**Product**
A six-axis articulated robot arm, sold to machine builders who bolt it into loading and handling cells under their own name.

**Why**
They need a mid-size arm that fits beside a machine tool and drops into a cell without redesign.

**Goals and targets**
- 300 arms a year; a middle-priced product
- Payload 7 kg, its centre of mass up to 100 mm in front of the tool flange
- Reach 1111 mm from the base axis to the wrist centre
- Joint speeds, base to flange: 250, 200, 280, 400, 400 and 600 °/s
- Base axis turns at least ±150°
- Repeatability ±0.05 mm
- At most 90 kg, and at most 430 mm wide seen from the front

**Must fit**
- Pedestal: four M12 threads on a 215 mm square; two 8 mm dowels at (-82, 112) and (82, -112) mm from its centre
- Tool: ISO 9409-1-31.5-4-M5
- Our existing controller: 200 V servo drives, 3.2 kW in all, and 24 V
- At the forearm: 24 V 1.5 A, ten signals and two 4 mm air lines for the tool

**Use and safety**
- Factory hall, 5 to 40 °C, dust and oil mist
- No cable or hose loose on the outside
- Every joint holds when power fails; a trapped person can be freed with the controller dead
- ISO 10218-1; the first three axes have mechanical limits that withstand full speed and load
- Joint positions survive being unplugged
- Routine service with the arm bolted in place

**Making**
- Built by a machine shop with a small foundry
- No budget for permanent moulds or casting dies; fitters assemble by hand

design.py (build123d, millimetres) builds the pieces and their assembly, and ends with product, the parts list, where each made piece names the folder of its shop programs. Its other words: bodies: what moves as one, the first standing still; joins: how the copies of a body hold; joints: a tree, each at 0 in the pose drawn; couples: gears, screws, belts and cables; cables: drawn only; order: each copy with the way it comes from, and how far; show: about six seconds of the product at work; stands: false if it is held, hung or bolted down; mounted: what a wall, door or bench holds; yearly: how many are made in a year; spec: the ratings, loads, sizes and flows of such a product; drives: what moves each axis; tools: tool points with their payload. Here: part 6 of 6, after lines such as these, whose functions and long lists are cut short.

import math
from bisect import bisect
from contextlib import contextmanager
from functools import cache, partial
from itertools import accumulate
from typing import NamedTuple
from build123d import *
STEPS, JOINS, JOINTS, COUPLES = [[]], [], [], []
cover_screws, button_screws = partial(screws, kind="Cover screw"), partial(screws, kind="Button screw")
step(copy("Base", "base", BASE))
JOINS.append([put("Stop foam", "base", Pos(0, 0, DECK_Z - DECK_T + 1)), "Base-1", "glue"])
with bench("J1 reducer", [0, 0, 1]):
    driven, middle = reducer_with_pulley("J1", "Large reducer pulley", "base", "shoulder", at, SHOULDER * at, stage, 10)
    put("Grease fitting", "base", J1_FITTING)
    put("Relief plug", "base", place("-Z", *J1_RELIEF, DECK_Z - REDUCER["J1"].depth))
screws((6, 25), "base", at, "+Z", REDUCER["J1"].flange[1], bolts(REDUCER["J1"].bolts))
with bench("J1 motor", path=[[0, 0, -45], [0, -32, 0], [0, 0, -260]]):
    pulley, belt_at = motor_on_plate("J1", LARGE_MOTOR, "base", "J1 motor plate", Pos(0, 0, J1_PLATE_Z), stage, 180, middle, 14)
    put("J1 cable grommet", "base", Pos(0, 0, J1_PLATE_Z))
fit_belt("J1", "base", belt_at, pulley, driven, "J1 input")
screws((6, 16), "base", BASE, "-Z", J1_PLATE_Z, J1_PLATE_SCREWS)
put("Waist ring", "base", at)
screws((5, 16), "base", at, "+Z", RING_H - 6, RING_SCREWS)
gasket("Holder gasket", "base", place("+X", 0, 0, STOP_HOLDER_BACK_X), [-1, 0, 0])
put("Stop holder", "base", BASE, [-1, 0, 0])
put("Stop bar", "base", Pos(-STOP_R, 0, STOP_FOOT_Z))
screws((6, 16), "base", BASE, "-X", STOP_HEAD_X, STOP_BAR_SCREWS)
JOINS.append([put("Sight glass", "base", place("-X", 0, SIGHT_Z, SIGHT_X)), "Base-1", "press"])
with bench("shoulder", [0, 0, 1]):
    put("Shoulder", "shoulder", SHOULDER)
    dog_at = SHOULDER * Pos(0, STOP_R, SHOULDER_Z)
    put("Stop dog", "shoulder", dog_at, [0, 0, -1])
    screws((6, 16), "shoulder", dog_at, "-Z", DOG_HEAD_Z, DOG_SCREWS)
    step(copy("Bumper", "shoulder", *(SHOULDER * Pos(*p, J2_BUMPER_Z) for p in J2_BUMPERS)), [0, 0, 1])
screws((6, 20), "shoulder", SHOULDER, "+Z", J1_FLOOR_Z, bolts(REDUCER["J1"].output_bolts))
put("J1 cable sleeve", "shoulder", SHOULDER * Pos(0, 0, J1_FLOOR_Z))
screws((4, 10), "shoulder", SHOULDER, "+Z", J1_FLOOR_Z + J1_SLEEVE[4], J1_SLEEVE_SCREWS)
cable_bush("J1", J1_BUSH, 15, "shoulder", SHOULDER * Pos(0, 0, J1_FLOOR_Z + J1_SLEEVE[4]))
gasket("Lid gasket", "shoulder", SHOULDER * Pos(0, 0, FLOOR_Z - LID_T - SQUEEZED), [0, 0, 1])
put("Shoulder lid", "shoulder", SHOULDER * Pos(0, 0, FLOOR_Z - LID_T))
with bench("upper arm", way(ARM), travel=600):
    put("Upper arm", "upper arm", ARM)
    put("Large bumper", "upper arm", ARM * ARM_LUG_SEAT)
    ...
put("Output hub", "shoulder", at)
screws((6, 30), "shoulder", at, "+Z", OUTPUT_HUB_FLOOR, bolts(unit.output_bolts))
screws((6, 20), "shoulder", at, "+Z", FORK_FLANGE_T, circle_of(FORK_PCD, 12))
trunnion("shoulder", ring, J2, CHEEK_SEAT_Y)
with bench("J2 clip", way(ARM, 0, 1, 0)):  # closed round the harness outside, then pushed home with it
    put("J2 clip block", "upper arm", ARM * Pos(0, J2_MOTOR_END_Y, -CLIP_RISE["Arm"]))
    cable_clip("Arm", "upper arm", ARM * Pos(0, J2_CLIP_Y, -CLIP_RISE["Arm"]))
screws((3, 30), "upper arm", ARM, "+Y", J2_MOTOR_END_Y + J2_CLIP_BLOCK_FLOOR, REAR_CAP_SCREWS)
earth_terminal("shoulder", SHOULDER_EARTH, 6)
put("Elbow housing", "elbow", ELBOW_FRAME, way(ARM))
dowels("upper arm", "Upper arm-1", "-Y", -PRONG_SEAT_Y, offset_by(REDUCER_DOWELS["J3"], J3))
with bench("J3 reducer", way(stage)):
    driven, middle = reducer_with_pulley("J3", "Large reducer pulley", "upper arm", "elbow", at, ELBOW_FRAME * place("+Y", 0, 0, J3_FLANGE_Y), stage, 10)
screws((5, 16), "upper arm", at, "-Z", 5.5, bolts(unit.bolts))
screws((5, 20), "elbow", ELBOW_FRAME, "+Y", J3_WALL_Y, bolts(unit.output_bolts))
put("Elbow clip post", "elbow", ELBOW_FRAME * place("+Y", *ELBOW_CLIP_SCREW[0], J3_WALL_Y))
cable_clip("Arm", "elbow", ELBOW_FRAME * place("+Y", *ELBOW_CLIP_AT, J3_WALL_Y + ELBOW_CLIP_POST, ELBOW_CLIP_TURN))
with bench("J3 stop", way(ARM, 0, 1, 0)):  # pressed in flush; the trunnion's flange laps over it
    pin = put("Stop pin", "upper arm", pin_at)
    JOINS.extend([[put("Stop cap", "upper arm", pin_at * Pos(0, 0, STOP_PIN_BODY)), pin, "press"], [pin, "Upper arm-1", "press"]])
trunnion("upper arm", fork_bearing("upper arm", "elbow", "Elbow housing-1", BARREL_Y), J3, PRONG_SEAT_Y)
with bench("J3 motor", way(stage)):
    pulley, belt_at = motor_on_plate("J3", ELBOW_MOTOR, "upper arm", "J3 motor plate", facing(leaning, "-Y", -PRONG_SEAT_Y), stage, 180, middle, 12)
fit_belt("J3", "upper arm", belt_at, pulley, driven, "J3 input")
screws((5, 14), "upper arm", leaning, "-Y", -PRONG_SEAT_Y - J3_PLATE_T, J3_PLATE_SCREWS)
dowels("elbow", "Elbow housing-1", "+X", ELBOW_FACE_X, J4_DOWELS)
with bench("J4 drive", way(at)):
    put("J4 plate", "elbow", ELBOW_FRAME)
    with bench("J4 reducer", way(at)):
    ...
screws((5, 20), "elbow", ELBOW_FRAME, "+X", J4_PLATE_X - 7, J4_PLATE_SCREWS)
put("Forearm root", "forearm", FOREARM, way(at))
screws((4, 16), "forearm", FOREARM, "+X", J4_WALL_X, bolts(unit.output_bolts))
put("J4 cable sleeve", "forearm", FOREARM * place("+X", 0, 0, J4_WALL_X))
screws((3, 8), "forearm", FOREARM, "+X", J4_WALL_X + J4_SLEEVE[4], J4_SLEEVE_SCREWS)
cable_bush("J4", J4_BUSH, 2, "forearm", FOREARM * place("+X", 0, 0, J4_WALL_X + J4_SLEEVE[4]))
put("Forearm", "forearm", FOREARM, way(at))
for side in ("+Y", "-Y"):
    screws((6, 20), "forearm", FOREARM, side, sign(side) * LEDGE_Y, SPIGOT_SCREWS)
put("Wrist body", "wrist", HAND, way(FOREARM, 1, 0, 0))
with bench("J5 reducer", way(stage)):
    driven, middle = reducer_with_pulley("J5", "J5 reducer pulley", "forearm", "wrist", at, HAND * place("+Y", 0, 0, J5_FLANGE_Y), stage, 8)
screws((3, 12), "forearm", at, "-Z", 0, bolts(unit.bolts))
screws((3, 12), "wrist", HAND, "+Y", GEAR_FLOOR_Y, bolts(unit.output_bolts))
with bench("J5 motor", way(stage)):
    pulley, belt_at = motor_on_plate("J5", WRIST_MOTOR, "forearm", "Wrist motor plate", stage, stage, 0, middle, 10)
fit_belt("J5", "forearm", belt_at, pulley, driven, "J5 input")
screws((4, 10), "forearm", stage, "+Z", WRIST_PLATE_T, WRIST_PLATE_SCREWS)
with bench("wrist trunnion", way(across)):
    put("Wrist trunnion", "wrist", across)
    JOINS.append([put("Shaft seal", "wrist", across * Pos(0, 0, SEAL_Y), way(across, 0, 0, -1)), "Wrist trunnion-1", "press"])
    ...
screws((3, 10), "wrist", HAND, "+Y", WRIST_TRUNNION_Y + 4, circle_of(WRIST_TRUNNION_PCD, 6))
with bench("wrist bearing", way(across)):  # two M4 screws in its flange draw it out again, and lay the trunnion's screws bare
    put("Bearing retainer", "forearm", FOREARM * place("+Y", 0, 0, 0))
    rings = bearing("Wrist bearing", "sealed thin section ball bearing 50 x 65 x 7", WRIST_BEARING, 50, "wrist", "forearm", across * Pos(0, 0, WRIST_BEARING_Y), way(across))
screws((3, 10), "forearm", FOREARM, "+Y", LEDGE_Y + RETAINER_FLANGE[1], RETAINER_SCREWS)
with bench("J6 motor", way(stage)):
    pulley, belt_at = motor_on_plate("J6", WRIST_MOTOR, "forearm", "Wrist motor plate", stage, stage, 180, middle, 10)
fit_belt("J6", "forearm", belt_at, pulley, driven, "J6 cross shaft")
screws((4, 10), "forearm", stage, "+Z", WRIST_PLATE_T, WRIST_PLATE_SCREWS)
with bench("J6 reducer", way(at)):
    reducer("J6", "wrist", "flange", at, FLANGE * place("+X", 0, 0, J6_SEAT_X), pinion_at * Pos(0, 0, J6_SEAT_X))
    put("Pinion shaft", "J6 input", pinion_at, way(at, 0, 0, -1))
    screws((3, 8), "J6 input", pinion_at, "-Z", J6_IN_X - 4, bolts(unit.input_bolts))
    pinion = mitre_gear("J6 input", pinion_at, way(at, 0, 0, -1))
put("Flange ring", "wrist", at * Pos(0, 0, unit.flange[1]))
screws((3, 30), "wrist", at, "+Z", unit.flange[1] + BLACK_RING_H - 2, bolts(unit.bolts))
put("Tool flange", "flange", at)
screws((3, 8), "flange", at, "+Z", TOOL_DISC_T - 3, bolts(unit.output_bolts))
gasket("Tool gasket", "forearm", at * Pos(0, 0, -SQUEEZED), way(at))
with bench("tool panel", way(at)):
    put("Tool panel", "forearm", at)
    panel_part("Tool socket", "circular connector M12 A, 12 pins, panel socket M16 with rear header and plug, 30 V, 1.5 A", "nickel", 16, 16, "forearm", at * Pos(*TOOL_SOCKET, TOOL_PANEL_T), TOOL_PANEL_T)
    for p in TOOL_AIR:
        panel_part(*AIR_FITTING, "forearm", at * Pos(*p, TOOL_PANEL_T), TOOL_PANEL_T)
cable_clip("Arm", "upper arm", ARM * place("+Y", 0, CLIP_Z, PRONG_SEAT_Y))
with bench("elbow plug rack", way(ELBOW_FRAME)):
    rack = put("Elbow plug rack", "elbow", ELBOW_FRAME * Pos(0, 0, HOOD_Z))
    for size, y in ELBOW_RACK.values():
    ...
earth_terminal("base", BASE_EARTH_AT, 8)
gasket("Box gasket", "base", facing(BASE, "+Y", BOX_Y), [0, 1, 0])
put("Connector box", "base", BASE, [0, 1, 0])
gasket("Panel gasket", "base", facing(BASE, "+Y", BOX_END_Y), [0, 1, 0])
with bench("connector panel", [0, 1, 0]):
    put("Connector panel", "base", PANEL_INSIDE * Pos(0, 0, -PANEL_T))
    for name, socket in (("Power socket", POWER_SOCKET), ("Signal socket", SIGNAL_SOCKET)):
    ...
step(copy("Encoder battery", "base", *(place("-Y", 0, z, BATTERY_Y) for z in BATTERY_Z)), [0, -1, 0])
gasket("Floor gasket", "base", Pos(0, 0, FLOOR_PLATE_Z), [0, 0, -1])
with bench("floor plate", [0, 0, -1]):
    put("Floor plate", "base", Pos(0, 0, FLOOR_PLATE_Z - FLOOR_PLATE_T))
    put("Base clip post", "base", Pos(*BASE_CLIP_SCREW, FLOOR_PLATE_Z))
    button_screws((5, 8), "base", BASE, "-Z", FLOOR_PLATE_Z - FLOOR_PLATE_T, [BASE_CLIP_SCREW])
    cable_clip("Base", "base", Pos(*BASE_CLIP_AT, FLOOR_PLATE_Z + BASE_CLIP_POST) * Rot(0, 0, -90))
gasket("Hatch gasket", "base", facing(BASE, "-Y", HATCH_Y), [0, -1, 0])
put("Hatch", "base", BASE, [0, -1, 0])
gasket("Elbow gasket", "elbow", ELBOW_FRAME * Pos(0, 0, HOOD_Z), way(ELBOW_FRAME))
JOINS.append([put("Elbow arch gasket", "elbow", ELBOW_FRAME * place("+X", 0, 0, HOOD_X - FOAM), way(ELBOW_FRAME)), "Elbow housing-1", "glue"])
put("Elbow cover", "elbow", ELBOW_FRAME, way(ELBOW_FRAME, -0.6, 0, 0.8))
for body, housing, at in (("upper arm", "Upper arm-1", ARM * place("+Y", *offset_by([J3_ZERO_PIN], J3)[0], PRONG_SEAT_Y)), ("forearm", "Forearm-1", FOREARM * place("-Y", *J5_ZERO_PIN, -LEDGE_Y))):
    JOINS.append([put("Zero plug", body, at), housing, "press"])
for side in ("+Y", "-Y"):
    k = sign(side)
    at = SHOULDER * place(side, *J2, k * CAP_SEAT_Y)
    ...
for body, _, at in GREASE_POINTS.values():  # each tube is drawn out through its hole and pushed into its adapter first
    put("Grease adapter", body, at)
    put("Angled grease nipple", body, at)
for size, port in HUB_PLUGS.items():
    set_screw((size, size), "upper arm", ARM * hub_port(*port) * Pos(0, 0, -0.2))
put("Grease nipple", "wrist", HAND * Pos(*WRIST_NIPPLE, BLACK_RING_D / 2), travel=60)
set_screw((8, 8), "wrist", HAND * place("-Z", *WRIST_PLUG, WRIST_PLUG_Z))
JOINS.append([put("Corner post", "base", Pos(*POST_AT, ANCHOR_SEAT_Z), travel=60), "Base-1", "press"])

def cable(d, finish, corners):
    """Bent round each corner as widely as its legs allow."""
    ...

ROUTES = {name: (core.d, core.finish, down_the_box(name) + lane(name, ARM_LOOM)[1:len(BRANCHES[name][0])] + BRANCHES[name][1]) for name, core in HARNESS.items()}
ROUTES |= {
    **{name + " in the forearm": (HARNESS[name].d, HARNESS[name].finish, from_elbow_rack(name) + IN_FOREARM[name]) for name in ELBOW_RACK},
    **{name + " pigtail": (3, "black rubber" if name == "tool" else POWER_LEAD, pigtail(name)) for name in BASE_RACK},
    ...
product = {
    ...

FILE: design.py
    # The six servo drives, the contactors, the 24 V supply and the stop circuit stand in the controller; the cables end at the two sockets of the base.
    # Rails:
    #   motors, 200 V three-phase from the drives, by the power socket. Rated / peak: J1 5.1 / 15 A and J2 6.1 / 18 A on pins of 23 A;
    #     J3 3.8 / 11.4 A, J4 1.6 / 4.7 A, J5 and J6 0.9 / 2.7 A on pins of 13 A
    #   brakes, 24 V 4 A from the controller, by the power socket and "brake lines" to the board: six relay outputs, an unswitched 24 V and 0 V.
    #     The coils take 2 x 0.48, 2 x 0.30 and 2 x 0.26 A, and the encoders' converter 0.1 A: 2.2 A in all
    #   encoders, 5 V 0.8 A from an isolated converter on the board, with a 0 V of their own; their data go by "encoder lines" to the signal socket
    #   position memory, 3.6 V 0.3 mA from two cells, each by its "plus" and "minus" and a Schottky diode. Nothing else feeds it, so the encoders' own
    #     battery alarm watches the cells, and either cell keeps the counts while the other is changed with the robot isolated
    #   tool, 24 V 1.5 A and ten signals, from the signal socket by "tool" to the socket on the forearm; air, 6 bar, by "air A" and "air B"
    # Power socket, one wire a pin: 18 phases, 6 motor earths, 8 brake lines and the main earth take 33 of its 35 pins.
    # Loads:
    #   each motor: drive J1 to J6, by its "pigtail" to the base's rack and by "J1 power" to "J6 power" from there (three phases, earth and the brake pair in one screen)
    #   each brake: its relay, or its release button, through the board; "J1 brake" to "J6 brake" are the tails of the motor cables, from their plugs to the board.
    #     A 36 V two-way suppressor across each coil lets its field fall in 20 ms, in which the outstretched arm with its load sinks under 3 mm; the relays are dry contacts
    #   each encoder: the feedback input of its drive, from the board by "J1 encoder" to "J6 encoder" (three pairs; the screen has a pin of its own,
    #     and goes on to the signal socket and, by the board's standoffs, to the earthed panel)
    #   six release buttons, by "J1 button" to "J6 button": each lifts one brake while it is held, from the unswitched 24 V or, with the controller
    #     dead or unplugged, from any 24 V supply in the release inlet
    #   stop button, on the pendant: two channels open the contactors and the brake relays, so that all drives lose power and all brakes close
    #   earth: "earth" from the main earth pin to the panel, and from there "base earth" to the base and "shoulder earth" to the J2 trunnion, each 2.5 mm2 with
    #     a screw of its own at each end; the earth core and screen of each motor's cable earth the link that carries it (under 0.1 ohm)
    #   there is no fan, the motors' heat goes into the castings
    "cables": [cable(*route) for route in ROUTES.values()],
    # The harness is threaded, its clips and bushes are closed and the belts are tightened before the covers go on; the order has no step for it
    # Belts, board and five motors are changed under their covers, the cells behind the hatch. The connector panel draws out 120 mm on its leads, which lays all its plugs open.
    # For the J1 belt the arm loom is unplugged there, and its ends are fed through the motor plate. For the J4 belt the forearm loom is unplugged under the elbow's cover
    # and comes off with the J4 drive; the forearm comes off its root once the plugs of its motors and of the tool socket are out.
    # The plugs of the J2 motor lie behind its clip, under the left shoulder cover; it comes out with its reducer, once the arm is lifted from between the cheeks.
    "order": STEPS[0],
    "show": [
        {"move": {"J1": -35, "J2": 75, "J3": -5, "J4": -32, "J5": 10, "J6": 0}, "seconds": 1.4},
        {"move": {"J1": -35, "J2": 92, "J3": -12, "J4": -32, "J5": 0, "J6": 90}, "seconds": 0.6},
        {"move": {"J1": 30, "J2": 40, "J3": -30, "J4": 60, "J5": -90, "J6": -90}, "seconds": 1.2},
        {"move": {"J1": 140, "J2": 92, "J3": -12, "J4": -32, "J5": 0, "J6": -270}, "seconds": 1.4},
        {"move": {"J1": 0, "J2": 0, "J3": 0, "J4": 0, "J5": 0, "J6": 0}, "seconds": 1.6},
    ],
    "stands": False,
    "mounted": ["Base-1"],  # by four M12 bolts, one of them through the corner post
    "spec": {"grams": 82000, "volts": 200, "watts": 3200, "mates": [["Tool flange-1", "PCD 31.5"]]},
}
